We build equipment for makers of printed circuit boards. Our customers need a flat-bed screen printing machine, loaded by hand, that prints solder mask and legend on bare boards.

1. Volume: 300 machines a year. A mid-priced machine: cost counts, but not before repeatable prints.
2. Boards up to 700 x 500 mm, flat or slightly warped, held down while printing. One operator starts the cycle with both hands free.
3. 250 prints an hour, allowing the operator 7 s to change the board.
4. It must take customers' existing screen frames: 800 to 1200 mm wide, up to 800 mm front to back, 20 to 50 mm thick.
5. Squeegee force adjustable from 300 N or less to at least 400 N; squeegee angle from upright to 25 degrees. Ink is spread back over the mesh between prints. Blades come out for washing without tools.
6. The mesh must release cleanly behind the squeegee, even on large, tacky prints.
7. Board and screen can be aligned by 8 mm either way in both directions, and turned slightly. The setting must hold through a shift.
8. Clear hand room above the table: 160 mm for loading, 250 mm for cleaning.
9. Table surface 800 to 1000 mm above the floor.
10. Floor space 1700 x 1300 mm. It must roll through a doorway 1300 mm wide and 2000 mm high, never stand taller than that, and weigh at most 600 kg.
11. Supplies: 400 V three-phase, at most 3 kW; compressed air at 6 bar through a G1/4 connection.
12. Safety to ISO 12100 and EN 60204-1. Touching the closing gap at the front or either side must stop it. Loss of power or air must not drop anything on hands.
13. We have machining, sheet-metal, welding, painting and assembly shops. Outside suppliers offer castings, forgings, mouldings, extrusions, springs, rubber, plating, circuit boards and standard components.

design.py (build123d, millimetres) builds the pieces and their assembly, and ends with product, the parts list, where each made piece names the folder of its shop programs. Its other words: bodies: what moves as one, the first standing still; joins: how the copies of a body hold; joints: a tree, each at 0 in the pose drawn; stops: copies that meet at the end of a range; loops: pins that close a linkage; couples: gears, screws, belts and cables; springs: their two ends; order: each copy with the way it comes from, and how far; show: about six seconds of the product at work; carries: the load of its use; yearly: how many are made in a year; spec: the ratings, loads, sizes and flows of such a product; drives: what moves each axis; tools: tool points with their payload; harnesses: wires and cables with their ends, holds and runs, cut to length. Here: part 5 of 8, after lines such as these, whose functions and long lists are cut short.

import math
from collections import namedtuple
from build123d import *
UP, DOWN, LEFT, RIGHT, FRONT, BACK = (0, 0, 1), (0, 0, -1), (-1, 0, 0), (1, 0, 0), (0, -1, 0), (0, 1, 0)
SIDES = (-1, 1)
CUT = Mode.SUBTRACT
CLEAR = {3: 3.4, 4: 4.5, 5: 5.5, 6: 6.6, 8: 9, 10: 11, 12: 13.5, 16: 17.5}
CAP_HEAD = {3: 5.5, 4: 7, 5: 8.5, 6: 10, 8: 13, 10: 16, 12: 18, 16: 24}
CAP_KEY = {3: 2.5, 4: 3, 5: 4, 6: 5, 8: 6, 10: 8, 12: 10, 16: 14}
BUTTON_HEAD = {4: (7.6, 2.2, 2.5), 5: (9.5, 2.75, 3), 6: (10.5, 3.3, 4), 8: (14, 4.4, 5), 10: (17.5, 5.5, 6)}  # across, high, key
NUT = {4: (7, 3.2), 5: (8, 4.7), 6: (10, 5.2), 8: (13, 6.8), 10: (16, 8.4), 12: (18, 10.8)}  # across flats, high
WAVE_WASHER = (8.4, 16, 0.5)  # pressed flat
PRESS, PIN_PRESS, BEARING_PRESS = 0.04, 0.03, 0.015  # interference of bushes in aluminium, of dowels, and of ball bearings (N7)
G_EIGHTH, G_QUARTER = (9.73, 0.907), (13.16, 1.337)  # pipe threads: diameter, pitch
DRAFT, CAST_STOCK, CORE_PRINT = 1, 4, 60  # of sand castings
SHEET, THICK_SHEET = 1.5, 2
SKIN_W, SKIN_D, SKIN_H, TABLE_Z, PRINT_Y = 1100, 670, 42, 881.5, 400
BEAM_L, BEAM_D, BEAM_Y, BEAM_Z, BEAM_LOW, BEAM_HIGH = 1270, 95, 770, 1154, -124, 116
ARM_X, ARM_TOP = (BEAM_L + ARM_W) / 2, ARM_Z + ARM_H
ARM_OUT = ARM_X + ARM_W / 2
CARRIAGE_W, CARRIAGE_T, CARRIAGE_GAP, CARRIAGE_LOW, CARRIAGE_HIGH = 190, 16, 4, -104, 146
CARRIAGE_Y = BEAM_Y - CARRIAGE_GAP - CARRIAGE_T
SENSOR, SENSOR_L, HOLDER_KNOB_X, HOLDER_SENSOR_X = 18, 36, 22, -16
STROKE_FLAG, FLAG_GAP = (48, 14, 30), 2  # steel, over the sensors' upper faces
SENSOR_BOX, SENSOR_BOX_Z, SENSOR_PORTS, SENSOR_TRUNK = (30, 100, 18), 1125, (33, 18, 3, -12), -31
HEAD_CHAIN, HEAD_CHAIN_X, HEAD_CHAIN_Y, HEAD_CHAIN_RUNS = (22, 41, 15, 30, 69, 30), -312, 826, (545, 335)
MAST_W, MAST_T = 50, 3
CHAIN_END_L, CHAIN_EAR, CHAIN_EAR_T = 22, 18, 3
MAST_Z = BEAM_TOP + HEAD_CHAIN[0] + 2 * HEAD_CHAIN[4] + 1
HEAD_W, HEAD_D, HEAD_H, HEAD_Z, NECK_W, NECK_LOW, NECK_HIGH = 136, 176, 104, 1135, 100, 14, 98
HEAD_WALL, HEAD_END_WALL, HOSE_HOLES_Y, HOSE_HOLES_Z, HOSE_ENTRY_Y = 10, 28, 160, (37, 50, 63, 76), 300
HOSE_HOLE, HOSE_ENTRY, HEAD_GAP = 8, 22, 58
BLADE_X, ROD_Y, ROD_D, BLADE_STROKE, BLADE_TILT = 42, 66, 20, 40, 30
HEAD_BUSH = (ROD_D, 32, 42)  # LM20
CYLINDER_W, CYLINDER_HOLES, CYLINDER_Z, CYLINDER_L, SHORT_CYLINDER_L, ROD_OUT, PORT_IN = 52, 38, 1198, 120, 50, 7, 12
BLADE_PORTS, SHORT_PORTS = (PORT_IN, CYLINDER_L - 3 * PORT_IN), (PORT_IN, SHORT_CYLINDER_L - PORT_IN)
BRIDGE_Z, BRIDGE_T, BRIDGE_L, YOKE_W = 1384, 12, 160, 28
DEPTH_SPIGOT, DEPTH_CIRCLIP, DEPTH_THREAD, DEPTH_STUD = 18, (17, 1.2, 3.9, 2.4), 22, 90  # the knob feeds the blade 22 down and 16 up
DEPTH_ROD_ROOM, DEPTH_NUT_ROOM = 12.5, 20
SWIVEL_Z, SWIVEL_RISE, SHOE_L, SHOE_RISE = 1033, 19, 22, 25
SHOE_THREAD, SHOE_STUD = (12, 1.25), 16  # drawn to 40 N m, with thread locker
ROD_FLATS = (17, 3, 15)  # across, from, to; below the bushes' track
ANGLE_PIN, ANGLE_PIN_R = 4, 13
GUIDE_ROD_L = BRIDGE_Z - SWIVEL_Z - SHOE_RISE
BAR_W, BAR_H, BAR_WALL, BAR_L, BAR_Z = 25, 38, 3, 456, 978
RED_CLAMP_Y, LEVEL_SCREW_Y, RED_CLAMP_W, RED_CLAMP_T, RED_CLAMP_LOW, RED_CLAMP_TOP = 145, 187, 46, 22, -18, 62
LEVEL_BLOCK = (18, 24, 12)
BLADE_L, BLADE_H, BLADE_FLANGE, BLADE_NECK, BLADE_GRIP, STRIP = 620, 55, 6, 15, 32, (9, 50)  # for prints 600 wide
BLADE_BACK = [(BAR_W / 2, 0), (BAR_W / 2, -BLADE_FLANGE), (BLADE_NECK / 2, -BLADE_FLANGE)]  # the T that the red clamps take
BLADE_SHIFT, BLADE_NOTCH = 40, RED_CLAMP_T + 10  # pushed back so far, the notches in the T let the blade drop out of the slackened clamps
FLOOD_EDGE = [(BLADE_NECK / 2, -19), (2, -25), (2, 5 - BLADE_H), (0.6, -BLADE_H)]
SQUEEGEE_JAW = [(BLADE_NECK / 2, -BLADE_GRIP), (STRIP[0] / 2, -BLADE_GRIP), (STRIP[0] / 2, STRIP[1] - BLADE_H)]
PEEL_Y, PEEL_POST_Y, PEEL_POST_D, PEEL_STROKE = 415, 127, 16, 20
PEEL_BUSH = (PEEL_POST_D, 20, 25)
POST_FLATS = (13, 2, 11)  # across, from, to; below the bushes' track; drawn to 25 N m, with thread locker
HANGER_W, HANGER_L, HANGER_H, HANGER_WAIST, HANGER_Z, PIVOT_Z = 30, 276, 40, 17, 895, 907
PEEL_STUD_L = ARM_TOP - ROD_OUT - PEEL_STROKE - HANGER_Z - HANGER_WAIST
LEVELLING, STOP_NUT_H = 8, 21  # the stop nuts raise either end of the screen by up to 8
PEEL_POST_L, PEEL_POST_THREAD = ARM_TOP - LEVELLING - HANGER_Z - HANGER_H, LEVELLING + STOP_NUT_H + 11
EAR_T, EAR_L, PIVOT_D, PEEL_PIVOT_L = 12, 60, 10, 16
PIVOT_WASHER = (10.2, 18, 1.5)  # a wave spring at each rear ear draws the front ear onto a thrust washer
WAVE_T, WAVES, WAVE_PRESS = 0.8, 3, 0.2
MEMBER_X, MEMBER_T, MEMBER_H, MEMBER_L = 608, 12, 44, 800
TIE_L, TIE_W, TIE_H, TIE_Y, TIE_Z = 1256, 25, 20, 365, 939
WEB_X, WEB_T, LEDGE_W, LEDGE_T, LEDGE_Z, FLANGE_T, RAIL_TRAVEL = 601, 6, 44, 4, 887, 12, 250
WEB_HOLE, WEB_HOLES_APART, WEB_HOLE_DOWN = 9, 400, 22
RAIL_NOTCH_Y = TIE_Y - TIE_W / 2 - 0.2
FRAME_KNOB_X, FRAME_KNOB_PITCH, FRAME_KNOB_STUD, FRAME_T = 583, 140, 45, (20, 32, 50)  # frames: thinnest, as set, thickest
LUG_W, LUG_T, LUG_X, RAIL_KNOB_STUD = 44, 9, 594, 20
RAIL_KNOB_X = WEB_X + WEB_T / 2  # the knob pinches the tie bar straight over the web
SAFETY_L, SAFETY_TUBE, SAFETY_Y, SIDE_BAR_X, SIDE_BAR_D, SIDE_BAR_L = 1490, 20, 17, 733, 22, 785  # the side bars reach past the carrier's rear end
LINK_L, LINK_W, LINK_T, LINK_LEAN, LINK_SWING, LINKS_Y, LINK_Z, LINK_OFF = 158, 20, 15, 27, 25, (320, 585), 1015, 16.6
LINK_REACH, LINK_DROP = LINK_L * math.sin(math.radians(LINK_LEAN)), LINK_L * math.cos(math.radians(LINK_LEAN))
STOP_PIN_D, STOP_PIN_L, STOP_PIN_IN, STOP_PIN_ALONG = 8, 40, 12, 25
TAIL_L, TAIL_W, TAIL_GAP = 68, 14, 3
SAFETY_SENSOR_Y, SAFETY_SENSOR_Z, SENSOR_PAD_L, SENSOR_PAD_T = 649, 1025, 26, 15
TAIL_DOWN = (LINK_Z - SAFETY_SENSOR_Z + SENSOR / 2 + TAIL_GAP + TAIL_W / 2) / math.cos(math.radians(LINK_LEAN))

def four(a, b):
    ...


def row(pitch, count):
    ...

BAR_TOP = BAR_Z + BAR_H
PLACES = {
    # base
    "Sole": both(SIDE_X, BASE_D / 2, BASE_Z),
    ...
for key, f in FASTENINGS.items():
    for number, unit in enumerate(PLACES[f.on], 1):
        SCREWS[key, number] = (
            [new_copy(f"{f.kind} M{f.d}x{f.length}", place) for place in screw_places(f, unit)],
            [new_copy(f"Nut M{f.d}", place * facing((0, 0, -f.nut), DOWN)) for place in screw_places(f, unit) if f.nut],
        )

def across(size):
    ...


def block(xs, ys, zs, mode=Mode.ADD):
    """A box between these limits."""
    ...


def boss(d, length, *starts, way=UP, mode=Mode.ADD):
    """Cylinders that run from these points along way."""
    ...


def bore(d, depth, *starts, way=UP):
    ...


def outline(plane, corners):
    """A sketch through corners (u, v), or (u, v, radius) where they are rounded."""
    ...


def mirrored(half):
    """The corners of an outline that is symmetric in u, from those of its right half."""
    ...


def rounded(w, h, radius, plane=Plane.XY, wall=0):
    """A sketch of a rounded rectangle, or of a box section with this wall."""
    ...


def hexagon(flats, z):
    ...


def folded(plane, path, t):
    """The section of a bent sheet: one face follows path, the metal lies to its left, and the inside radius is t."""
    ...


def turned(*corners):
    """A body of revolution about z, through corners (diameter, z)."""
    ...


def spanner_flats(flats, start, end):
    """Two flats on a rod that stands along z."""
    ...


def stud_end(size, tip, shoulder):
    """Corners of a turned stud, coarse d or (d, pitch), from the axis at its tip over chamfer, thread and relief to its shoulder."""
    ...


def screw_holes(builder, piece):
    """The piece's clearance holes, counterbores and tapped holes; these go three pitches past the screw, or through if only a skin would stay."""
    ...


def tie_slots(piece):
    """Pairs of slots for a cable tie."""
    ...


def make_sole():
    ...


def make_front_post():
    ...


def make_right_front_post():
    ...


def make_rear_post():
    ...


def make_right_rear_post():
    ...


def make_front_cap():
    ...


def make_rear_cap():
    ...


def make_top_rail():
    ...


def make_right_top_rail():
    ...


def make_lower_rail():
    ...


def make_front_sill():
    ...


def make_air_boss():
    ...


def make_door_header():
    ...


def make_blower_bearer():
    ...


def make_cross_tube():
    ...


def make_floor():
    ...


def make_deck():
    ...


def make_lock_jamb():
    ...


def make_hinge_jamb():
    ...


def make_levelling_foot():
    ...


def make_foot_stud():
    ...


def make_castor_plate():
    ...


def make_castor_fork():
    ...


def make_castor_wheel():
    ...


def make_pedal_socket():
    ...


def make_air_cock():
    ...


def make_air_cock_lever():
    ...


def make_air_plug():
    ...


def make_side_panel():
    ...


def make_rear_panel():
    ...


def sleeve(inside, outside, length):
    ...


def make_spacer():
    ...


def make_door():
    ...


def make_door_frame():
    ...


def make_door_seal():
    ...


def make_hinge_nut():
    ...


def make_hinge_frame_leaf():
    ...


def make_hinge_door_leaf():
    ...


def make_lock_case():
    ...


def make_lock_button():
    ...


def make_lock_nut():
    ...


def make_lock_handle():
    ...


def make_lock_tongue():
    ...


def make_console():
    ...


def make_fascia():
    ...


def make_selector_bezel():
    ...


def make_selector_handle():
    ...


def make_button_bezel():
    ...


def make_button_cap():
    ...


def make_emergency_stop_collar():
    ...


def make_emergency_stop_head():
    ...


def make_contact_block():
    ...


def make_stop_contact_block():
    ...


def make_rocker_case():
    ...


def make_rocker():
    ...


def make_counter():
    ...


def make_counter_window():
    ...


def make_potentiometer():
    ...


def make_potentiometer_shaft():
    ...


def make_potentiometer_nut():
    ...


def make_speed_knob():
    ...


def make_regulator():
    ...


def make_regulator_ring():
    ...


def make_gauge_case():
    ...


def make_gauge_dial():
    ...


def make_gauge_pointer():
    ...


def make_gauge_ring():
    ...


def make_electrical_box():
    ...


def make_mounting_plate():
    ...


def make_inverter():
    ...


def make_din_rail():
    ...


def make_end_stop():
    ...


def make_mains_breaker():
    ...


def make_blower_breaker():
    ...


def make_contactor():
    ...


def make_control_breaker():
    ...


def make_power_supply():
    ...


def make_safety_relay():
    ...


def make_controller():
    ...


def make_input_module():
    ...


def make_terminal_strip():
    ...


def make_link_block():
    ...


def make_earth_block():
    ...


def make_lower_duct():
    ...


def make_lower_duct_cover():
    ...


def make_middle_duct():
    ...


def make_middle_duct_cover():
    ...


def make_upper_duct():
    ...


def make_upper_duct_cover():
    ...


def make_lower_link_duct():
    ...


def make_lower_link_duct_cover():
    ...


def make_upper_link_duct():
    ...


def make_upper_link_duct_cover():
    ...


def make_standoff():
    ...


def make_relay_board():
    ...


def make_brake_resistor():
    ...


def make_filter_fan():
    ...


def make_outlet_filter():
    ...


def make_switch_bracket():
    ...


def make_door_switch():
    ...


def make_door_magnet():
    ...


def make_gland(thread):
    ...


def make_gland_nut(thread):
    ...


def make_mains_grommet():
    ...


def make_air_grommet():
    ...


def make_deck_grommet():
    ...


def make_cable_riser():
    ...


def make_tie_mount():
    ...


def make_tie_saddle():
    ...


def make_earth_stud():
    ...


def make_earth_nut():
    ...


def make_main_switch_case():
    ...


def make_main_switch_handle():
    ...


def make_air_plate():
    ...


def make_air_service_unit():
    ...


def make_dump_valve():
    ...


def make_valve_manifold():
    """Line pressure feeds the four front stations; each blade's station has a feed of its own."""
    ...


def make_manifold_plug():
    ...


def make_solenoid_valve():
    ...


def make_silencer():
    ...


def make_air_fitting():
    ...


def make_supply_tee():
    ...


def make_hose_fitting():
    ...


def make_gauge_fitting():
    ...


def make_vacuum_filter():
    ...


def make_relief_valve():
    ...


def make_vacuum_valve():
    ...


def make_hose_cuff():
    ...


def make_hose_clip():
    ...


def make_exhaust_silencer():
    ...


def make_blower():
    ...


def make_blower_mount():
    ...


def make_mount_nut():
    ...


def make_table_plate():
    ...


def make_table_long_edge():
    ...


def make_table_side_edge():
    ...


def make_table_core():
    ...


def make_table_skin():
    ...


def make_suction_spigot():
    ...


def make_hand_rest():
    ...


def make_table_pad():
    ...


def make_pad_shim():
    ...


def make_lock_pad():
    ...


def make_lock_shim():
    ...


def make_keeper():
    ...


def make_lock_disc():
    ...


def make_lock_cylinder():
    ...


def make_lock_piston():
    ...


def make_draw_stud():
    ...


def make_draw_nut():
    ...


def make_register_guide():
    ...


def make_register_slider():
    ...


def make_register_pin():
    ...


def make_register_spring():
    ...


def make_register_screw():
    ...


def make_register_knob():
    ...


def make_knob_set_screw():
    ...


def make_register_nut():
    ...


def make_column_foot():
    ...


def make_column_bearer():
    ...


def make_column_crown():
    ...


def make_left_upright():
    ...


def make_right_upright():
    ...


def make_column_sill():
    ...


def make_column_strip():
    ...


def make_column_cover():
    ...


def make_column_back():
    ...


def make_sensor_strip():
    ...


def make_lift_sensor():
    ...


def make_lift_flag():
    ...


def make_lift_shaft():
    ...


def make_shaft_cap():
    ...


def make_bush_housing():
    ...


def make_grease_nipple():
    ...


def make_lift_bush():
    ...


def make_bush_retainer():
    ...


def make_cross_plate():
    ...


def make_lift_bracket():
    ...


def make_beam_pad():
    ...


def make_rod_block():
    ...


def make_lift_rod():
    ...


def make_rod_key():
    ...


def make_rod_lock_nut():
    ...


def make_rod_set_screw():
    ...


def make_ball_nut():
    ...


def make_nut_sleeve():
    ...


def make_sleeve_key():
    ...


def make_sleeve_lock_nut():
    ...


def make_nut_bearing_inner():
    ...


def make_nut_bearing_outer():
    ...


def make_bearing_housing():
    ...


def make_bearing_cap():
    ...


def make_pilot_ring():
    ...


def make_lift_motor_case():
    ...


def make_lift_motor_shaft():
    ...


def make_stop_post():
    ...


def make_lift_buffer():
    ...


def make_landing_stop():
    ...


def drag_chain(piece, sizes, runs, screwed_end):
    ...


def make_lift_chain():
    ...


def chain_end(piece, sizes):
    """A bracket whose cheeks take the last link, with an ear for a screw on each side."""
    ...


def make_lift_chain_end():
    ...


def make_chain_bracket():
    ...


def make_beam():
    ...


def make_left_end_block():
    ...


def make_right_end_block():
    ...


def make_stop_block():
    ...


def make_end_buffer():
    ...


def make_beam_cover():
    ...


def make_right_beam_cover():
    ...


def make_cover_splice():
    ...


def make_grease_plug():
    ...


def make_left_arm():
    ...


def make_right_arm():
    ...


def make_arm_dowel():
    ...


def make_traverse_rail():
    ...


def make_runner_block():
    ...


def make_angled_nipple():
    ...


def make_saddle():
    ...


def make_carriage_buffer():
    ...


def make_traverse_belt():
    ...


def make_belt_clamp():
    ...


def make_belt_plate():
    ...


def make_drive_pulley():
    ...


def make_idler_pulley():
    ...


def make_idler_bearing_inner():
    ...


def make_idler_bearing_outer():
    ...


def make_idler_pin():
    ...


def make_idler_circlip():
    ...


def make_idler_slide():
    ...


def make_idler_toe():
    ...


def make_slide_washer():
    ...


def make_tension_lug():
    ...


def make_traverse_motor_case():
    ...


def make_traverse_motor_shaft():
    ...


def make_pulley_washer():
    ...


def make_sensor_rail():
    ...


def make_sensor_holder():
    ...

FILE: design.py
def square_sensor(piece):
    with BuildPart() as sensor:
        extrude(rounded(SENSOR_L, SENSOR, 1), amount=SENSOR)
        bore(12, 0.2, ((SENSOR_L - SENSOR) / 2, SENSOR / 2, SENSOR / 2), way=FRONT)  # sensing face
        screw_holes(sensor, piece)
    return sensor.part


def make_stroke_sensor():
    return square_sensor("Stroke sensor")


def make_sensor_box():
    with BuildPart() as box:
        extrude(rounded(*SENSOR_BOX[:2], 3), amount=SENSOR_BOX[2])
        boss(10, 2, *[(0, y, SENSOR_BOX[2]) for y in SENSOR_PORTS])
        boss(14, 2, (0, SENSOR_TRUNK, SENSOR_BOX[2]))
        screw_holes(box, "Sensor box")
    return box.part


def make_head_chain():
    return drag_chain("Head chain", HEAD_CHAIN, HEAD_CHAIN_RUNS, 0)


def make_head_chain_end():
    return chain_end("Head chain end", HEAD_CHAIN)


# Print head


def make_carriage_plate():
    with BuildPart() as plate:
        block(across(CARRIAGE_W), (0, CARRIAGE_T), (CARRIAGE_LOW, CARRIAGE_HIGH))
        screw_holes(plate, "Carriage plate")
    return plate.part


def make_stroke_flag():
    wide, reach, high = STROKE_FLAG
    with BuildPart() as flag:
        extrude(folded(Plane.YZ, [(-reach, 0), (0, 0), (0, high)], THICK_SHEET), amount=wide / 2, both=True)
        screw_holes(flag, "Stroke flag")
    return flag.part


def make_chain_mast():
    top = MAST_Z + MAST_T - BEAM_Z - CARRIAGE_HIGH
    reach = HEAD_CHAIN_Y + HEAD_CHAIN[1] / 2 + CHAIN_EAR - CARRIAGE_Y - CARRIAGE_T
    with BuildPart() as mast:
        extrude(folded(Plane.YZ, [(reach, top), (0, top), (0, -24)], MAST_T), amount=MAST_W / 2, both=True)
        tie_slots("Chain mast")
        screw_holes(mast, "Chain mast")
    return mast.part


def drafted(corners, width, radius=0):
    """A side view, drawn out to both sides of the parting x = 0; a core's outer edges are rounded, but for those of its print's end."""
    with BuildPart() as body:
        extrude(outline(Plane.YZ, corners), amount=width / 2, both=True, taper=DRAFT)
        if radius:
            fillet([edge for edge in body.edges() if abs(edge.center().X) > width / 2 - 0.1 and edge.center().Z > 2 - CORE_PRINT], radius)
    add(body.part)


def head_pattern():
    """The head's outside as cast, with stock on the faces that are machined; its ends are drafted"""
    stock, step, gap, floor = CAST_STOCK, HEAD_D / 2 + 0.5, HEAD_GAP / 2 - CAST_STOCK, CYLINDER_Z - HEAD_Z + CAST_STOCK
    root, top = CARRIAGE_Y - PRINT_Y + stock, NECK_HIGH + 0.5
    with BuildPart() as head:
        drafted(mirrored([(step, -stock), (step, HEAD_H + stock), (gap, HEAD_H + stock), (gap, floor, 4)]), HEAD_W)
        fillet([edge for edge in head.edges() if abs(edge.center().X) > HEAD_W / 2 - 1 and abs(edge.center().Y) > step - 2], 6)
        drafted([(step - 10, 1 - stock), (step + 10, 1 - stock, 10), (step + 24, NECK_LOW + 4, 16), (root, NECK_LOW), (root, top), (step - 10, top)], NECK_W)
        fillet([edge for edge in head.edges().filter_by_position(Axis.Y, step - 1, step + 1) if abs(edge.center().X) < NECK_W / 2 + 1 and 0 < edge.center().Z < HEAD_H], 4)
    return head.part


def head_cores():
    """The hollows in the block and in the neck, open below, with their prints"""
    under, inner = -CORE_PRINT, HEAD_D / 2 - HEAD_WALL
    front, back = HEAD_D / 2 + 20, CARRIAGE_Y - PRINT_Y - HEAD_END_WALL
    with BuildPart() as between_bushes:
        drafted(mirrored([(inner, under), (inner, HEAD_H - HEAD_WALL, 6), (HEAD_GAP / 2 + HEAD_WALL, HEAD_H - HEAD_WALL, 6), (HEAD_GAP / 2 + HEAD_WALL, 30, 6)]), 40, 4)
        drafted(mirrored([(42, under), (42, 40, 6)]), HEAD_W - 34, 4)
    with BuildPart() as neck:
        drafted([(front, under), (back, under), (back, NECK_HIGH - HEAD_WALL, 10), (front, NECK_HIGH - HEAD_WALL, 10)], NECK_W - 2 * HEAD_WALL, 5)
    return between_bushes.part, neck.part


def make_head():
    pattern, cores = head_pattern(), head_cores()
    with BuildPart() as head:
        add(pattern)
        add(cores, mode=CUT)
        block(across(2 * HEAD_W), (-HEAD_D, CARRIAGE_Y - PRINT_Y), (0, HEAD_H), Mode.INTERSECT)
        block(across(2 * HEAD_W), across(HEAD_GAP), (CYLINDER_Z - HEAD_Z, HEAD_H), CUT)
        bore(HEAD_BUSH[1] - PRESS, HEAD_H, *[(x, y, 0) for x, y in four(2 * BLADE_X, 2 * ROD_Y)])
        bore(HOSE_HOLE, NECK_W, *[(0, HOSE_HOLES_Y, z) for z in HOSE_HOLES_Z], way=LEFT)
        bore(HOSE_ENTRY, 2 * HEAD_WALL, (0, HOSE_ENTRY_Y, HEAD_H), way=DOWN)
        screw_holes(head, "Head")
    return head.part


def make_head_bush():
    return sleeve(*HEAD_BUSH)


def make_blade_cylinder():
    with BuildPart() as cylinder:
        for z, height, less in ((0, 66, 0), (66, 3, 2), (69, CYLINDER_L - 69, 0)):
            extrude(rounded(CYLINDER_W - less, CYLINDER_W - less, 11, Plane.XY.offset(z)), amount=height)
        bore(12.1, CYLINDER_L - 20, (0, 0, CYLINDER_L), way=DOWN)
        bore(G_EIGHTH[0], 8.5, *[(-CYLINDER_W / 2, 0, z) for z in BLADE_PORTS], way=RIGHT)
        screw_holes(cylinder, "Blade cylinder")
    return cylinder.part


def piston_rod(d, length):
    """From its tip, tapped M8, back into the cylinder."""
    with BuildPart() as rod:
        turned((0, -length), (d, -length), (d, 0), (8, 0), (8, -15), (0, -15))
    return rod.part


def make_blade_piston():
    return piston_rod(12, CYLINDER_L - 20 + ROD_OUT)


def make_depth_stud():
    return threaded_rod(8, DEPTH_STUD)  # set in the piston rod with thread locker


def make_depth_lock_nut():
    return make_nut(8)


def make_depth_knob():
    d, (groove, t, *_), low = DEPTH_SPIGOT - 0.1, DEPTH_CIRCLIP, -BRIDGE_T - 3
    spigot = [(8, 0), (DEPTH_ROD_ROOM, 0), (DEPTH_ROD_ROOM, low), (d, low), (d, -BRIDGE_T - t - 0.1), (groove, -BRIDGE_T - t - 0.1), (groove, -BRIDGE_T), (d, -BRIDGE_T), (d, 0)]
    with BuildPart() as knob:
        turned(*spigot, (24, 0), (24, 12), (33, 12), (33, 38), (31, 39), (DEPTH_NUT_ROOM, 39), (DEPTH_NUT_ROOM, DEPTH_THREAD), (8, DEPTH_THREAD))
    return knob.part


def make_depth_circlip():
    return circlip(*DEPTH_CIRCLIP)


def make_bridge():
    with BuildPart() as bridge:
        extrude(rounded(YOKE_W, BRIDGE_L, 4), amount=BRIDGE_T)
        bore(DEPTH_SPIGOT, BRIDGE_T)
        screw_holes(bridge, "Bridge")
    return bridge.part


def make_guide_rod():
    d = ROD_D - 0.04
    with BuildPart() as rod:
        turned(*stud_end(SHOE_THREAD, -SHOE_STUD, 0), (d - 1, 0), (d, 0.5), (d, GUIDE_ROD_L - 1), (d - 2, GUIDE_ROD_L), (0, GUIDE_ROD_L))
        spanner_flats(*ROD_FLATS)
        screw_holes(rod, "Guide rod")
    return rod.part


def make_rod_shoe():
    with BuildPart() as shoe:
        block(across(YOKE_W), across(SHOE_L), (0, SHOE_RISE))
        boss(YOKE_W, SHOE_L, (0, -SHOE_L / 2, 0), way=BACK)
        bore(8.1, SHOE_L, (0, -SHOE_L / 2, 0), way=BACK)
        bore(SHOE_THREAD[0], SHOE_STUD + 4, (0, 0, SHOE_RISE), way=DOWN)
        with BuildSketch(Plane.XZ.offset(-SHOE_L / 2)):  # the slot that ends the blade's tilt
            with BuildLine(mode=Mode.PRIVATE):
                arc = CenterArc((0, 0), ANGLE_PIN_R, 90, BLADE_TILT)
            SlotArc(arc, ANGLE_PIN + 0.1)
        extrude(amount=4, mode=CUT)
    return shoe.part


def make_swivel():
    long, under = 2 * ROD_Y - SHOE_L, BAR_TOP - SWIVEL_Z
    with BuildPart() as swivel:
        block(across(YOKE_W), across(long), (under, SWIVEL_RISE))
        extrude(rounded(BAR_W - 2 * BAR_WALL, 30, 4, Plane.XY.offset(under)), amount=-29)  # tongue that locates the bar
        for s in SIDES:
            bore(8, 18, (0, s * long / 2, 0), way=(0, -s, 0))
        bore(ANGLE_PIN - PIN_PRESS, 10, (0, -long / 2, ANGLE_PIN_R), way=BACK)
        screw_holes(swivel, "Swivel")
    return swivel.part


def make_angle_pin():
    return dowel(ANGLE_PIN, 12)


def make_angle_washer():
    return sleeve(*WAVE_WASHER)


def make_angle_screw():
    with BuildPart() as screw:
        turned(*shank(8, 35), (22, 0), (22, 9), (20, 10), (0, 10))
        bore(CAP_KEY[8], 6.5, (0, 0, 10), way=DOWN)  # room for the broach's chips
        extrude(hexagon(CAP_KEY[8], 10), amount=-5, mode=CUT)
    return screw.part


def make_blade_bar():
    with BuildPart() as bar:
        extrude(rounded(BAR_W, BAR_H, 1, Plane.XZ, BAR_WALL), amount=BAR_L / 2, both=True)
        extrude(rounded(BAR_W - 2 * BAR_WALL, 33, 3.5), amount=BAR_H, mode=CUT)
        bore(CLEAR[6], BAR_H, *[(0, s * LEVEL_SCREW_Y, -BAR_H / 2) for s in SIDES])
        screw_holes(bar, "Blade bar")
    return bar.part


def make_level_block():
    wide, long, high = LEVEL_BLOCK
    with BuildPart() as nut:
        block(across(wide), across(long), (0, high))
        bore(6, high)
    return nut.part


def blade_clamp_outline():
    return outline(Plane.XZ, mirrored([(RED_CLAMP_W / 2, RED_CLAMP_LOW, 6), (RED_CLAMP_W / 2, RED_CLAMP_TOP, 14)]))


def make_blade_clamp():
    inner, top = BAR_W / 2 + 0.2, RED_CLAMP_TOP
    with BuildPart() as clamp:
        extrude(blade_clamp_outline(), amount=RED_CLAMP_T / 2, both=True)
        hooks = [(BLADE_NECK / 2 + 0.5, RED_CLAMP_LOW), (BLADE_NECK / 2 + 0.5, -BLADE_FLANGE), (inner, -BLADE_FLANGE), (inner, top - 14, 4)]
        extrude(outline(Plane.XZ, mirrored(hooks)), amount=RED_CLAMP_T, both=True, mode=CUT)
        bore(6, RED_CLAMP_T, *[(s * inner, -RED_CLAMP_T / 2, 3 - BLADE_FLANGE) for s in SIDES], way=BACK)  # relieved corners
        bore(6, 15, (0, 0, top), way=DOWN)
    return clamp.part


def blade_notches():
    """A sketch of where the flanges of the T are milled away to the neck, for the clamps' hooks to pass."""
    with BuildSketch() as notches:
        with Locations((0, -BLADE_SHIFT)), GridLocations(BLADE_NECK + BAR_W, 2 * RED_CLAMP_Y, 2, 2):
            RectangleRounded(BAR_W, BLADE_NOTCH, 4.5)
    return notches.sketch


def make_flood_blade():
    with BuildPart() as blade:
        extrude(outline(Plane.XZ, mirrored(BLADE_BACK + FLOOD_EDGE)), amount=BLADE_L / 2, both=True)
        extrude(blade_notches(), amount=-BLADE_FLANGE, mode=CUT)
    return blade.part


def make_squeegee_holder():
    with BuildPart() as holder:
        extrude(outline(Plane.XZ, mirrored(BLADE_BACK + SQUEEGEE_JAW)), amount=BLADE_L / 2, both=True)
        extrude(blade_notches(), amount=-BLADE_FLANGE, mode=CUT)
        screw_holes(holder, "Squeegee holder")
    return holder.part


def make_squeegee():
    with BuildPart() as strip:
        block(across(STRIP[0]), across(BLADE_L), (0, STRIP[1]))
        screw_holes(strip, "Squeegee")
    return strip.part


def push_in_elbow(throttle=False, ways=(RIGHT,)):
    with BuildPart() as elbow:
        extrude(hexagon(13, 0), amount=5)
        turned((0, -6), (G_EIGHTH[0], -6), (G_EIGHTH[0], 1), (12.8, 1), (12.8, 20.4, 3), (0, 20.4))
        for way in ways:
            boss(12, 21, (0, 0, 14), way=way)
            bore(6, 21, (0, 0, 14), way=way)
        bore(4.2, 21, (0, 0, -6))
        if throttle:  # needle with its lock nut and knob
            turned((0, 20), (9, 20), (9, 22), (4, 22), (4, 24), (10, 24), (10, 29), (0, 29))
    return elbow.part


def make_air_elbow():
    return push_in_elbow()


def make_air_tee():
    return push_in_elbow(ways=(LEFT, RIGHT))


def make_throttle_elbow():
    return push_in_elbow(throttle=True)


# Screen holder


def compact_cylinder(piece, length, rod_room, ports):
    with BuildPart() as cylinder:
        extrude(rounded(CYLINDER_W, CYLINDER_W, 6), amount=-length)
        for x, y in four(12, CYLINDER_W):  # grooves for sensors
            block((x - 2, x + 2), (y - 3, y + 3), (0, -length), CUT)
        bore(16.1, rod_room, way=DOWN)
        bore(G_EIGHTH[0], 8.5, *[(CYLINDER_W / 2, 0, -z) for z in ports], way=LEFT)
        screw_holes(cylinder, piece)
    return cylinder.part


def make_short_cylinder():
    return compact_cylinder("Short cylinder", SHORT_CYLINDER_L, 38, SHORT_PORTS)


def make_short_piston():
    return piston_rod(16, 38 + ROD_OUT)


def make_peel_stud():
    with BuildPart() as stud:
        turned(*stud_end(8, PEEL_STUD_L + 12, PEEL_STUD_L), (14, PEEL_STUD_L), (14, 0.5), (13, 0), (0, 0))
        screw_holes(stud, "Peel stud")
    return stud.part


def make_peel_post():
    d = PEEL_POST_D - 0.05
    with BuildPart() as guide:
        turned(*stud_end(10, -15, 0), (d - 1, 0), (d, 0.5), (d, PEEL_POST_L - 1), (d - 2, PEEL_POST_L), *stud_end(10, PEEL_POST_L + PEEL_POST_THREAD, PEEL_POST_L)[::-1])
        spanner_flats(*POST_FLATS)
    return guide.part


def make_peel_bush():
    return sleeve(*PEEL_BUSH)


def make_stop_nut():
    with BuildPart() as nut:
        turned((10, 0), (28, 0), (28, 5), (21, 5), (21, STOP_NUT_H - 1), (19, STOP_NUT_H), (10, STOP_NUT_H))
    return nut.part


def make_stop_lock_nut():
    return make_nut(10)


def make_hanger():
    end, shoulder = HANGER_L / 2, PEEL_POST_Y - 17
    with BuildPart() as hanger:
        extrude(outline(Plane.YZ, mirrored([(end, 0), (end, HANGER_H), (shoulder, HANGER_H), (shoulder, HANGER_WAIST, 7)])), amount=HANGER_W / 2, both=True)
        for s in SIDES:
            bore(10, 20, (0, s * PEEL_POST_Y, HANGER_H), way=DOWN)
            bore(8, 17, (0, s * end, PIVOT_Z - HANGER_Z), way=(0, -s, 0))
        screw_holes(hanger, "Hanger")
    return hanger.part


def ear(piece, slot):
    root, top = MEMBER_X + MEMBER_T - ARM_X, TIE_Z - PIVOT_Z
    with BuildPart() as plate:
        block((root, root + EAR_L), across(EAR_T), (top - MEMBER_H, top))
        with BuildSketch(Plane.XZ):
            SlotCenterToCenter(slot, PIVOT_D) if slot else Circle(PIVOT_D / 2)
        extrude(amount=EAR_T, both=True, mode=CUT)
        screw_holes(plate, piece)
    return plate.part


def make_pivot_ear():
    return ear("Pivot ear", 0)


def make_slotted_ear():
    return ear("Slotted ear", 3)


def make_peel_pivot():
    return shoulder_screw(PEEL_PIVOT_L)


def make_thrust_washer():
    return sleeve(*PIVOT_WASHER)


def make_wave_washer():
    hole, d, high = PIVOT_WASHER  # 2.1 high when free; its crests press into the hanger
    wave, turns = (high + WAVE_PRESS - WAVE_T) / 2, [math.radians(a) for a in range(0, 360, 10)]
    rims = [Edge.make_spline([(r * math.cos(a), r * math.sin(a), wave + wave * math.cos(WAVES * a)) for a in turns], periodic=True) for r in (hole / 2, d / 2)]
    with BuildPart() as spring:
        extrude(Face.make_surface_from_curves(*rims), amount=WAVE_T, dir=UP)
    return spring.part


def member(piece):
    end = MEMBER_L / 2
    with BuildPart() as bar:  # the nose is stepped up for the safety bar's swing
        extrude(outline(Plane.YZ, mirrored([(end - 63, -MEMBER_H), (end - 55, 8 - MEMBER_H, 8), (end, 8 - MEMBER_H), (end, -20), (TIE_Y + TIE_W / 2, 0)])), amount=MEMBER_T)
        screw_holes(bar, piece)
    return bar.part


def make_left_member():
    return member("Left member")


def make_right_member():
    return member("Right member")


def make_tie_bar():
    with BuildPart() as bar:
        block(across(TIE_L), across(TIE_W), (0, TIE_H))
        screw_holes(bar, "Tie bar")
    return bar.part


def clamp_rail_section():
    ledge = LEDGE_Z - TIE_Z
    return [(WEB_T, FLANGE_T), (-LEDGE_W, FLANGE_T), (-LEDGE_W, 0), (0, 0), (0, ledge, 1), (-LEDGE_W, ledge), (-LEDGE_W, ledge - LEDGE_T), (WEB_T, ledge - LEDGE_T)]


def make_clamp_rail():
    half = TIE_Y + TIE_W / 2
    with BuildPart() as rail:
        extrude(outline(Plane.XZ, clamp_rail_section()), amount=half, both=True)
        for s in SIDES:  # the web runs on under the tie bars
            block((-LEDGE_W, WEB_T), (s * RAIL_NOTCH_Y, s * half), (0, FLANGE_T), CUT)
        bore(8, FLANGE_T, *[(FRAME_KNOB_X - WEB_X, y, 0) for y in row(FRAME_KNOB_PITCH, 4)])
        bore(WEB_HOLE, WEB_T, *[(0, y, -WEB_HOLE_DOWN) for y in across(WEB_HOLES_APART)], way=RIGHT)
        screw_holes(rail, "Clamp rail")
    return rail.part


def make_rail_lug():
    heel, top = -TIE_W / 2 - 0.5, TIE_H + LUG_T
    with BuildPart() as lug:
        extrude(outline(Plane.YZ, [(-52, FLANGE_T), (heel, FLANGE_T), (heel, TIE_H + 0.2), (14, TIE_H + 0.2), (14, top), (-52, top)]), amount=LUG_W / 2, both=True)
        bore(8, top, (RAIL_KNOB_X - LUG_X, 0, 0))
        screw_holes(lug, "Rail lug")
    return lug.part


def make_mirrored_rail_lug():
    other_hand = make_rail_lug()
    with BuildPart() as lug:
        add(other_hand)
        mirror(about=Plane.YZ, mode=Mode.REPLACE)
    return lug.part


def make_lock_wheel():
    with BuildPart() as wheel:
        boss(36, 6)
        chamfer(wheel.edges().filter_by(GeomType.CIRCLE), 1)
        bore(8, 6)
    return wheel.part


# Safety bar


def make_safety_tube():
    with BuildPart() as tube:
        extrude(rounded(SAFETY_TUBE, SAFETY_TUBE, 1, Plane.YZ, 2), amount=SAFETY_L / 2, both=True)
        screw_holes(tube, "Safety tube")
    return tube.part


def make_tube_plug():
    with BuildPart() as plug:
        extrude(rounded(SAFETY_TUBE, SAFETY_TUBE, 1), amount=2)
        block(across(SAFETY_TUBE - 3.92), across(SAFETY_TUBE - 3.92), (-7, 0))
    return plug.part


def make_side_bar():
    pivots = [(ARM_OUT + LINK_OFF - SIDE_BAR_X, y - LINK_REACH - SAFETY_Y, 0) for y in LINKS_Y]
    with BuildPart() as bar:
        boss(SIDE_BAR_D, SIDE_BAR_L, way=BACK)
        chamfer(bar.edges().sort_by(Axis.Y)[-1], 2)
        bore(PIVOT_D, 20, *pivots, way=RIGHT)
        bore(8, 2 * SIDE_BAR_D, *pivots, way=RIGHT)
        screw_holes(bar, "Side bar")
    return bar.part


def link(tail):
    with BuildPart() as bar:
        with BuildSketch(Plane.YZ) as shape:
            with Locations((0, -LINK_L / 2)):
                SlotCenterToCenter(LINK_L, LINK_W, rotation=90)
            if tail:  # it lies level under the sensor, and drops away as soon as the bar lifts
                with Locations((0, -TAIL_DOWN)), PolarLocations(TAIL_L / 2, 1, LINK_LEAN):
                    SlotCenterToCenter(TAIL_L, TAIL_W)
                fillet([corner for corner in shape.vertices() if 0 < corner.X < LINK_W and 1 < abs(corner.Y) < LINK_W], 6)
            with Locations((0, 0), (0, -LINK_L)):
                Circle(PIVOT_D / 2, mode=CUT)
        extrude(amount=LINK_T / 2, both=True)
    return bar.part


def make_front_link():
    return link(False)


def make_rear_link():
    return link(True)


def make_link_spacer():
    return sleeve(PIVOT_D, 18, LINK_OFF)


def make_upper_pivot():
    return shoulder_screw(32)


def make_lower_pivot():
    return shoulder_screw(20)


def make_stop_pin():
    return dowel(STOP_PIN_D, STOP_PIN_L)


def make_sensor_pad():
    with BuildPart() as pad:
        block(across(SENSOR_PAD_L), across(SENSOR), (0, SENSOR_PAD_T))
        screw_holes(pad, "Sensor pad")
    return pad.part


def make_safety_sensor():
    return square_sensor("Safety sensor")


# Knobs and fasteners

STAR_KNOBS = {5: (25, 16, 12), 6: (32, 21, 16), 8: (40, 26, 20)}  # by thread: across, high, hub


def star_knob(thread):
    d, high, hub = STAR_KNOBS[thread]
    with BuildPart() as knob:
        with BuildSketch(Plane.XY.offset(high / 2)) as star:
            Circle(d / 2)
            with PolarLocations(0.56 * d, 7):
                Circle(0.15 * d, mode=CUT)
            fillet(star.vertices(), 0.06 * d)
        extrude(amount=high / 2)
        chamfer(knob.faces().sort_by(Axis.Z)[-1].edges(), 0.03 * d)
        boss(hub, high / 2)
        bore(thread + 1, high / 2)
    return knob.part


def knob_stud(thread, length):
    with BuildPart() as stud:
        turned((0, -length), (thread - 1.4, -length), (thread, 0.7 - length), (thread, 0), (thread + 1, 0), (thread + 1, STAR_KNOBS[thread][1] / 2), (0, STAR_KNOBS[thread][1] / 2))
    return stud.part


def make_holder_knob():
    return star_knob(5)


def make_holder_knob_stud():
    return knob_stud(5, 20)


def make_blade_knob():
    return star_knob(6)


def make_blade_knob_stud():
    return knob_stud(6, 30)


def make_level_knob():
    return star_knob(6)


def make_level_knob_stud():
    return knob_stud(6, 60)


def make_level_lock_nut():
    return make_nut(6)


def make_rail_knob():
    return star_knob(8)


def make_rail_knob_stud():
    return knob_stud(8, RAIL_KNOB_STUD)


def make_frame_knob():
    return star_knob(8)


def make_frame_knob_stud():
    return knob_stud(8, FRAME_KNOB_STUD)


def dowel(d, length):
    with BuildPart() as pin:
        boss(d, length)
        chamfer(pin.edges().filter_by(GeomType.CIRCLE), 0.5)
    return pin.part


def threaded_rod(d, length):
    with BuildPart() as stud:
        boss(d, length, way=DOWN)
    return stud.part


def parallel_key(wide, high, long):
    with BuildPart() as key:
        with BuildSketch():
            SlotOverall(long, wide)
        extrude(amount=high)
    return key.part


def circlip(groove, t, lug, back):
    """DIN 471, as it sits on the floor of its groove."""
    r, gap, hole = groove / 2, 0.9 * lug, lug / 2
    eye = (gap + lug) / 2
    with BuildPart() as ring:
        with BuildSketch():
            with Locations((0, 0.2 * back)):
                Circle(r + 0.8 * back)
            with Locations(*[(s * eye, -0.6 * r) for s in SIDES]):
                Rectangle(lug, r + lug, align=(Align.CENTER, Align.MAX))
            Circle(r + lug, mode=Mode.INTERSECT)
            Circle(r, mode=CUT)
            Rectangle(gap, r + 2 * lug, align=(Align.CENTER, Align.MAX), mode=CUT)
            with Locations(*[(s * eye, -math.sqrt((r + lug - hole) ** 2 - eye**2)) for s in SIDES]):
                Circle(hole / 2, mode=CUT)
        extrude(amount=t)
    return ring.part


def set_screw(d, length):
    with BuildPart() as screw:  # ISO 4026
        turned((0, -length), (0.75 * d, -length), (d, d / 8 - length), (d, 0), (0, 0))
        extrude(hexagon(d / 2, 0), amount=-0.6 * d, mode=CUT)
    return screw.part


def slotted_nut(thread, d, high):
    with BuildPart() as nut:
        turned((thread, 0), (d, 0), (d, high), (thread, high))
        with PolarLocations(d / 2, 4):
            Box(4, 5, 2 * high, mode=CUT)
    return nut.part


def shoulder_screw(length):
    d = PIVOT_D - 0.04
    with BuildPart() as screw:  # ISO 7379, shoulder 10, thread M8
        turned((0, -length - 13), (8, -length - 13), (8, -length), (d, -length), (d, 0), (16, 0), (16, 6.4), (14.8, 7), (0, 7))
        extrude(hexagon(5, 7), amount=-4, mode=CUT)
    return screw.part


def shank(d, length):
    tip = min(0.12 * d, 0.6)
    return [(0, -length), (d - 2 * tip, -length), (d, tip - length), (d, 0)]


def make_cap_screw(d, length):
    with BuildPart() as screw:  # ISO 4762
        turned(*shank(d, length), (CAP_HEAD[d], 0), (CAP_HEAD[d], 0.9 * d), (0.9 * CAP_HEAD[d], d), (0, d))
        extrude(hexagon(CAP_KEY[d], d), amount=-0.55 * d, mode=CUT)
    return screw.part


def make_button_screw(d, length):
    head, high, key = BUTTON_HEAD[d]
    with BuildPart() as screw:  # ISO 7380
        turned(*shank(d, length), (head, 0), (head, 0.15 * high), (0.9 * head, 0.4 * high), (0.7 * head, 0.75 * high), (0.4 * head, high), (0, high))
        extrude(hexagon(key, high), amount=-0.6 * high, mode=CUT)
    return screw.part

def make_nut(d):
    with BuildPart() as nut:  # ISO 4032
        extrude(hexagon(NUT[d][0], 0), amount=NUT[d][1])
        bore(d, NUT[d][1])
    return nut.part


def placed(piece, part):
    return [place * part for place in PLACES[piece]]


if __name__ == "__main__":
    assembly = Compound(children=[
        *placed("Sole", make_sole()),  # Sole
        *placed("Front post", make_front_post()),  # Front post
        *placed("Right front post", make_right_front_post()),  # Right front post
        *placed("Rear post", make_rear_post()),  # Rear post
        *placed("Right rear post", make_right_rear_post()),  # Right rear post
        *placed("Front cap", make_front_cap()),  # Front cap
        *placed("Rear cap", make_rear_cap()),  # Rear cap
        *placed("Top rail", make_top_rail()),  # Top rail
        *placed("Right top rail", make_right_top_rail()),  # Right top rail
        *placed("Lower rail", make_lower_rail()),  # Lower rail
        *placed("Front sill", make_front_sill()),  # Front sill
        *placed("Door header", make_door_header()),  # Door header
        *placed("Blower bearer", make_blower_bearer()),  # Blower bearer
        *placed("Cross tube", make_cross_tube()),  # Cross tube
        *placed("Floor", make_floor()),  # Floor
        *placed("Deck", make_deck()),  # Deck
        *placed("Lock jamb", make_lock_jamb()),  # Lock jamb
        *placed("Hinge jamb", make_hinge_jamb()),  # Hinge jamb
        *placed("Levelling foot", make_levelling_foot()),  # Levelling foot
        *placed("Foot stud", make_foot_stud()),  # Foot stud
        *placed("Castor plate", make_castor_plate()),  # Castor plate
        *placed("Castor fork", make_castor_fork()),  # Castor fork
        *placed("Castor wheel", make_castor_wheel()),  # Castor wheel
        *placed("Pedal socket", make_pedal_socket()),  # Pedal socket
        *placed("Air boss", make_air_boss()),  # Air boss
        *placed("Air cock", make_air_cock()),  # Air cock
        *placed("Air cock lever", make_air_cock_lever()),  # Air cock lever
        *placed("Air plug", make_air_plug()),  # Air plug
        *placed("Side panel", make_side_panel()),  # Side panel
        *placed("Rear panel", make_rear_panel()),  # Rear panel
        *placed("Spacer", make_spacer()),  # Spacer
        *placed("Door", make_door()),  # Door
        *placed("Door frame", make_door_frame()),  # Door frame
        *placed("Door seal", make_door_seal()),  # Door seal
        *placed("Hinge frame leaf", make_hinge_frame_leaf()),  # Hinge frame leaf
        *placed("Hinge door leaf", make_hinge_door_leaf()),  # Hinge door leaf
        *placed("Hinge nut", make_hinge_nut()),  # Hinge nut
        *placed("Lock case", make_lock_case()),  # Lock case
        *placed("Lock button", make_lock_button()),  # Lock button
        *placed("Lock nut", make_lock_nut()),  # Lock nut
        *placed("Lock handle", make_lock_handle()),  # Lock handle
        *placed("Lock tongue", make_lock_tongue()),  # Lock tongue
        *placed("Console", make_console()),  # Console
        *placed("Fascia", make_fascia()),  # Fascia
        *placed("Selector bezel", make_selector_bezel()),  # Selector bezel
        *placed("Selector handle", make_selector_handle()),  # Selector handle
        *placed("Button bezel", make_button_bezel()),  # Button bezel
        *placed("Button cap", make_button_cap()),  # Button cap
        *placed("Emergency stop collar", make_emergency_stop_collar()),  # Emergency stop collar
        *placed("Emergency stop head", make_emergency_stop_head()),  # Emergency stop head
        *placed("Contact block", make_contact_block()),  # Contact block
        *placed("Stop contact block", make_stop_contact_block()),  # Stop contact block
        *placed("Rocker case", make_rocker_case()),  # Rocker case
        *placed("Rocker", make_rocker()),  # Rocker
        *placed("Potentiometer", make_potentiometer()),  # Potentiometer
        *placed("Potentiometer shaft", make_potentiometer_shaft()),  # Potentiometer shaft
        *placed("Potentiometer nut", make_potentiometer_nut()),  # Potentiometer nut
        *placed("Speed knob", make_speed_knob()),  # Speed knob
        *placed("Counter", make_counter()),  # Counter
        *placed("Counter window", make_counter_window()),  # Counter window
        *placed("Regulator", make_regulator()),  # Regulator
        *placed("Regulator ring", make_regulator_ring()),  # Regulator ring
        *placed("Gauge case", make_gauge_case()),  # Gauge case
        *placed("Gauge dial", make_gauge_dial()),  # Gauge dial
        *placed("Gauge pointer", make_gauge_pointer()),  # Gauge pointer
        *placed("Gauge ring", make_gauge_ring()),  # Gauge ring
        *placed("Electrical box", make_electrical_box()),  # Electrical box
        *placed("Mounting plate", make_mounting_plate()),  # Mounting plate
        *placed("Inverter", make_inverter()),  # Inverter
        *placed("DIN rail", make_din_rail()),  # DIN rail
        *placed("End stop", make_end_stop()),  # End stop
        *placed("Mains breaker", make_mains_breaker()),  # Mains breaker
        *placed("Blower breaker", make_blower_breaker()),  # Blower breaker
        *placed("Contactor", make_contactor()),  # Contactor
        *placed("Control breaker", make_control_breaker()),  # Control breaker
        *placed("Power supply", make_power_supply()),  # Power supply
        *placed("Safety relay", make_safety_relay()),  # Safety relay
        *placed("Controller", make_controller()),  # Controller
        *placed("Input module", make_input_module()),  # Input module
        *placed("Terminal strip", make_terminal_strip()),  # Terminal strip
        *placed("Link block", make_link_block()),  # Link block
        *placed("Earth block", make_earth_block()),  # Earth block
        *placed("Main switch case", make_main_switch_case()),  # Main switch case
        *placed("Main switch handle", make_main_switch_handle()),  # Main switch handle
        *placed("Lower duct", make_lower_duct()),  # Lower duct
        *placed("Lower duct cover", make_lower_duct_cover()),  # Lower duct cover
        *placed("Middle duct", make_middle_duct()),  # Middle duct
        *placed("Middle duct cover", make_middle_duct_cover()),  # Middle duct cover
        *placed("Upper duct", make_upper_duct()),  # Upper duct
        *placed("Upper duct cover", make_upper_duct_cover()),  # Upper duct cover
        *placed("Lower link duct", make_lower_link_duct()),  # Lower link duct
        *placed("Lower link duct cover", make_lower_link_duct_cover()),  # Lower link duct cover
        *placed("Upper link duct", make_upper_link_duct()),  # Upper link duct
        *placed("Upper link duct cover", make_upper_link_duct_cover()),  # Upper link duct cover
        *placed("Standoff", make_standoff()),  # Standoff
        *placed("Relay board", make_relay_board()),  # Relay board
        *placed("Brake resistor", make_brake_resistor()),  # Brake resistor
        *placed("Filter fan", make_filter_fan()),  # Filter fan
        *placed("Outlet filter", make_outlet_filter()),  # Outlet filter
        *placed("Switch bracket", make_switch_bracket()),  # Switch bracket
        *placed("Door switch", make_door_switch()),  # Door switch
        *placed("Door magnet", make_door_magnet()),  # Door magnet
        *placed("Gland M12", make_gland(12)),  # Gland M12
        *placed("Gland nut M12", make_gland_nut(12)),  # Gland nut M12
        *placed("Gland M20", make_gland(20)),  # Gland M20
        *placed("Gland nut M20", make_gland_nut(20)),  # Gland nut M20
        *placed("Tie mount", make_tie_mount()),  # Tie mount
        *placed("Tie saddle", make_tie_saddle()),  # Tie saddle
        *placed("Mains grommet", make_mains_grommet()),  # Mains grommet
        *placed("Air grommet", make_air_grommet()),  # Air grommet
        *placed("Deck grommet", make_deck_grommet()),  # Deck grommet
        *placed("Cable riser", make_cable_riser()),  # Cable riser
        *placed("Earth stud", make_earth_stud()),  # Earth stud
        *placed("Earth nut", make_earth_nut()),  # Earth nut
        *placed("Air plate", make_air_plate()),  # Air plate
        *placed("Air service unit", make_air_service_unit()),  # Air service unit
        *placed("Dump valve", make_dump_valve()),  # Dump valve
        *placed("Valve manifold", make_valve_manifold()),  # Valve manifold
        *placed("Manifold plug", make_manifold_plug()),  # Manifold plug
        *placed("Solenoid valve", make_solenoid_valve()),  # Solenoid valve
        *placed("Silencer", make_silencer()),  # Silencer
        *placed("Air fitting", make_air_fitting()),  # Air fitting
        *placed("Supply tee", make_supply_tee()),  # Supply tee
        *placed("Hose fitting", make_hose_fitting()),  # Hose fitting
        *placed("Gauge fitting", make_gauge_fitting()),  # Gauge fitting
        *placed("Vacuum filter", make_vacuum_filter()),  # Vacuum filter
        *placed("Relief valve", make_relief_valve()),  # Relief valve
        *placed("Vacuum valve", make_vacuum_valve()),  # Vacuum valve
        *placed("Hose cuff", make_hose_cuff()),  # Hose cuff
        *placed("Hose clip", make_hose_clip()),  # Hose clip
        *placed("Exhaust silencer", make_exhaust_silencer()),  # Exhaust silencer
        *placed("Blower", make_blower()),  # Blower
        *placed("Blower mount", make_blower_mount()),  # Blower mount
        *placed("Mount nut", make_mount_nut()),  # Mount nut
        *placed("Table plate", make_table_plate()),  # Table plate
        *placed("Table long edge", make_table_long_edge()),  # Table long edge
        *placed("Table side edge", make_table_side_edge()),  # Table side edge
        *placed("Table core", make_table_core()),  # Table core
        *placed("Table skin", make_table_skin()),  # Table skin
        *placed("Hand rest", make_hand_rest()),  # Hand rest
        *placed("Suction spigot", make_suction_spigot()),  # Suction spigot
        *placed("Table pad", make_table_pad()),  # Table pad
        *placed("Lock shim", make_lock_shim()),  # Lock shim
        *placed("Lock pad", make_lock_pad()),  # Lock pad
        *placed("Pad shim", make_pad_shim()),  # Pad shim
        *placed("Keeper", make_keeper()),  # Keeper
        *placed("Lock disc", make_lock_disc()),  # Lock disc
        *placed("Lock cylinder", make_lock_cylinder()),  # Lock cylinder
        *placed("Lock piston", make_lock_piston()),  # Lock piston
        *placed("Draw stud", make_draw_stud()),  # Draw stud
        *placed("Draw nut", make_draw_nut()),  # Draw nut
        *placed("Register guide", make_register_guide()),  # Register guide
        *placed("Register slider", make_register_slider()),  # Register slider
        *placed("Register pin", make_register_pin()),  # Register pin
        *placed("Register screw", make_register_screw()),  # Register screw
        *placed("Register knob", make_register_knob()),  # Register knob
        *placed("Knob set screw", make_knob_set_screw()),  # Knob set screw
        *placed("Register nut", make_register_nut()),  # Register nut
        *placed("Register spring", make_register_spring()),  # Register spring
        *placed("Column foot", make_column_foot()),  # Column foot
        *placed("Column bearer", make_column_bearer()),  # Column bearer
        *placed("Column crown", make_column_crown()),  # Column crown
        *placed("Left upright", make_left_upright()),  # Left upright
        *placed("Right upright", make_right_upright()),  # Right upright
        *placed("Column sill", make_column_sill()),  # Column sill
        *placed("Column strip", make_column_strip()),  # Column strip
        *placed("Column cover", make_column_cover()),  # Column cover
        *placed("Column back", make_column_back()),  # Column back
        *placed("Sensor strip", make_sensor_strip()),  # Sensor strip
        *placed("Lift sensor", make_lift_sensor()),  # Lift sensor
        *placed("Lift flag", make_lift_flag()),  # Lift flag
        *placed("Lift shaft", make_lift_shaft()),  # Lift shaft
        *placed("Shaft cap", make_shaft_cap()),  # Shaft cap
        *placed("Bush housing", make_bush_housing()),  # Bush housing
        *placed("Lift bush", make_lift_bush()),  # Lift bush
        *placed("Bush retainer", make_bush_retainer()),  # Bush retainer
        *placed("Cross plate", make_cross_plate()),  # Cross plate
        *placed("Lift bracket", make_lift_bracket()),  # Lift bracket
        *placed("Beam pad", make_beam_pad()),  # Beam pad
        *placed("Rod block", make_rod_block()),  # Rod block
        *placed("Lift rod", make_lift_rod()),  # Lift rod
        *placed("Rod key", make_rod_key()),  # Rod key
        *placed("Rod lock nut", make_rod_lock_nut()),  # Rod lock nut
        *placed("Rod set screw", make_rod_set_screw()),  # Rod set screw
        *placed("Ball nut", make_ball_nut()),  # Ball nut
        *placed("Nut sleeve", make_nut_sleeve()),  # Nut sleeve
        *placed("Sleeve key", make_sleeve_key()),  # Sleeve key
        *placed("Sleeve lock nut", make_sleeve_lock_nut()),  # Sleeve lock nut
        *placed("Nut bearing inner", make_nut_bearing_inner()),  # Nut bearing inner
        *placed("Nut bearing outer", make_nut_bearing_outer()),  # Nut bearing outer
        *placed("Bearing housing", make_bearing_housing()),  # Bearing housing
        *placed("Bearing cap", make_bearing_cap()),  # Bearing cap
        *placed("Pilot ring", make_pilot_ring()),  # Pilot ring
        *placed("Lift motor case", make_lift_motor_case()),  # Lift motor case
        *placed("Lift motor shaft", make_lift_motor_shaft()),  # Lift motor shaft
        *placed("Stop post", make_stop_post()),  # Stop post
        *placed("Lift buffer", make_lift_buffer()),  # Lift buffer
        *placed("Landing stop", make_landing_stop()),  # Landing stop
        *placed("Lift chain", make_lift_chain()),  # Lift chain
        *placed("Lift chain end", make_lift_chain_end()),  # Lift chain end
        *placed("Chain bracket", make_chain_bracket()),  # Chain bracket
        *placed("Beam", make_beam()),  # Beam
        *placed("Left end block", make_left_end_block()),  # Left end block
        *placed("Right end block", make_right_end_block()),  # Right end block
        *placed("Stop block", make_stop_block()),  # Stop block
        *placed("End buffer", make_end_buffer()),  # End buffer
        *placed("Beam cover", make_beam_cover()),  # Beam cover
        *placed("Right beam cover", make_right_beam_cover()),  # Right beam cover
        *placed("Cover splice", make_cover_splice()),  # Cover splice
        *placed("Grease plug", make_grease_plug()),  # Grease plug
        *placed("Left arm", make_left_arm()),  # Left arm
        *placed("Right arm", make_right_arm()),  # Right arm
        *placed("Arm dowel", make_arm_dowel()),  # Arm dowel
        *placed("Traverse rail", make_traverse_rail()),  # Traverse rail
        *placed("Runner block", make_runner_block()),  # Runner block
        *placed("Grease nipple", make_grease_nipple()),  # Grease nipple
        *placed("Angled nipple", make_angled_nipple()),  # Angled nipple
        *placed("Saddle", make_saddle()),  # Saddle
        *placed("Carriage buffer", make_carriage_buffer()),  # Carriage buffer
        *placed("Belt clamp", make_belt_clamp()),  # Belt clamp
        *placed("Belt plate", make_belt_plate()),  # Belt plate
        *placed("Traverse belt", make_traverse_belt()),  # Traverse belt
        *placed("Drive pulley", make_drive_pulley()),  # Drive pulley
        *placed("Idler pulley", make_idler_pulley()),  # Idler pulley
        *placed("Idler bearing inner", make_idler_bearing_inner()),  # Idler bearing inner
        *placed("Idler bearing outer", make_idler_bearing_outer()),  # Idler bearing outer
        *placed("Idler pin", make_idler_pin()),  # Idler pin
        *placed("Idler circlip", make_idler_circlip()),  # Idler circlip
        *placed("Idler slide", make_idler_slide()),  # Idler slide
        *placed("Idler toe", make_idler_toe()),  # Idler toe
        *placed("Slide washer", make_slide_washer()),  # Slide washer
        *placed("Tension lug", make_tension_lug()),  # Tension lug
        *placed("Traverse motor case", make_traverse_motor_case()),  # Traverse motor case
        *placed("Traverse motor shaft", make_traverse_motor_shaft()),  # Traverse motor shaft
        *placed("Pulley washer", make_pulley_washer()),  # Pulley washer
        *placed("Sensor rail", make_sensor_rail()),  # Sensor rail
        *placed("Sensor holder", make_sensor_holder()),  # Sensor holder
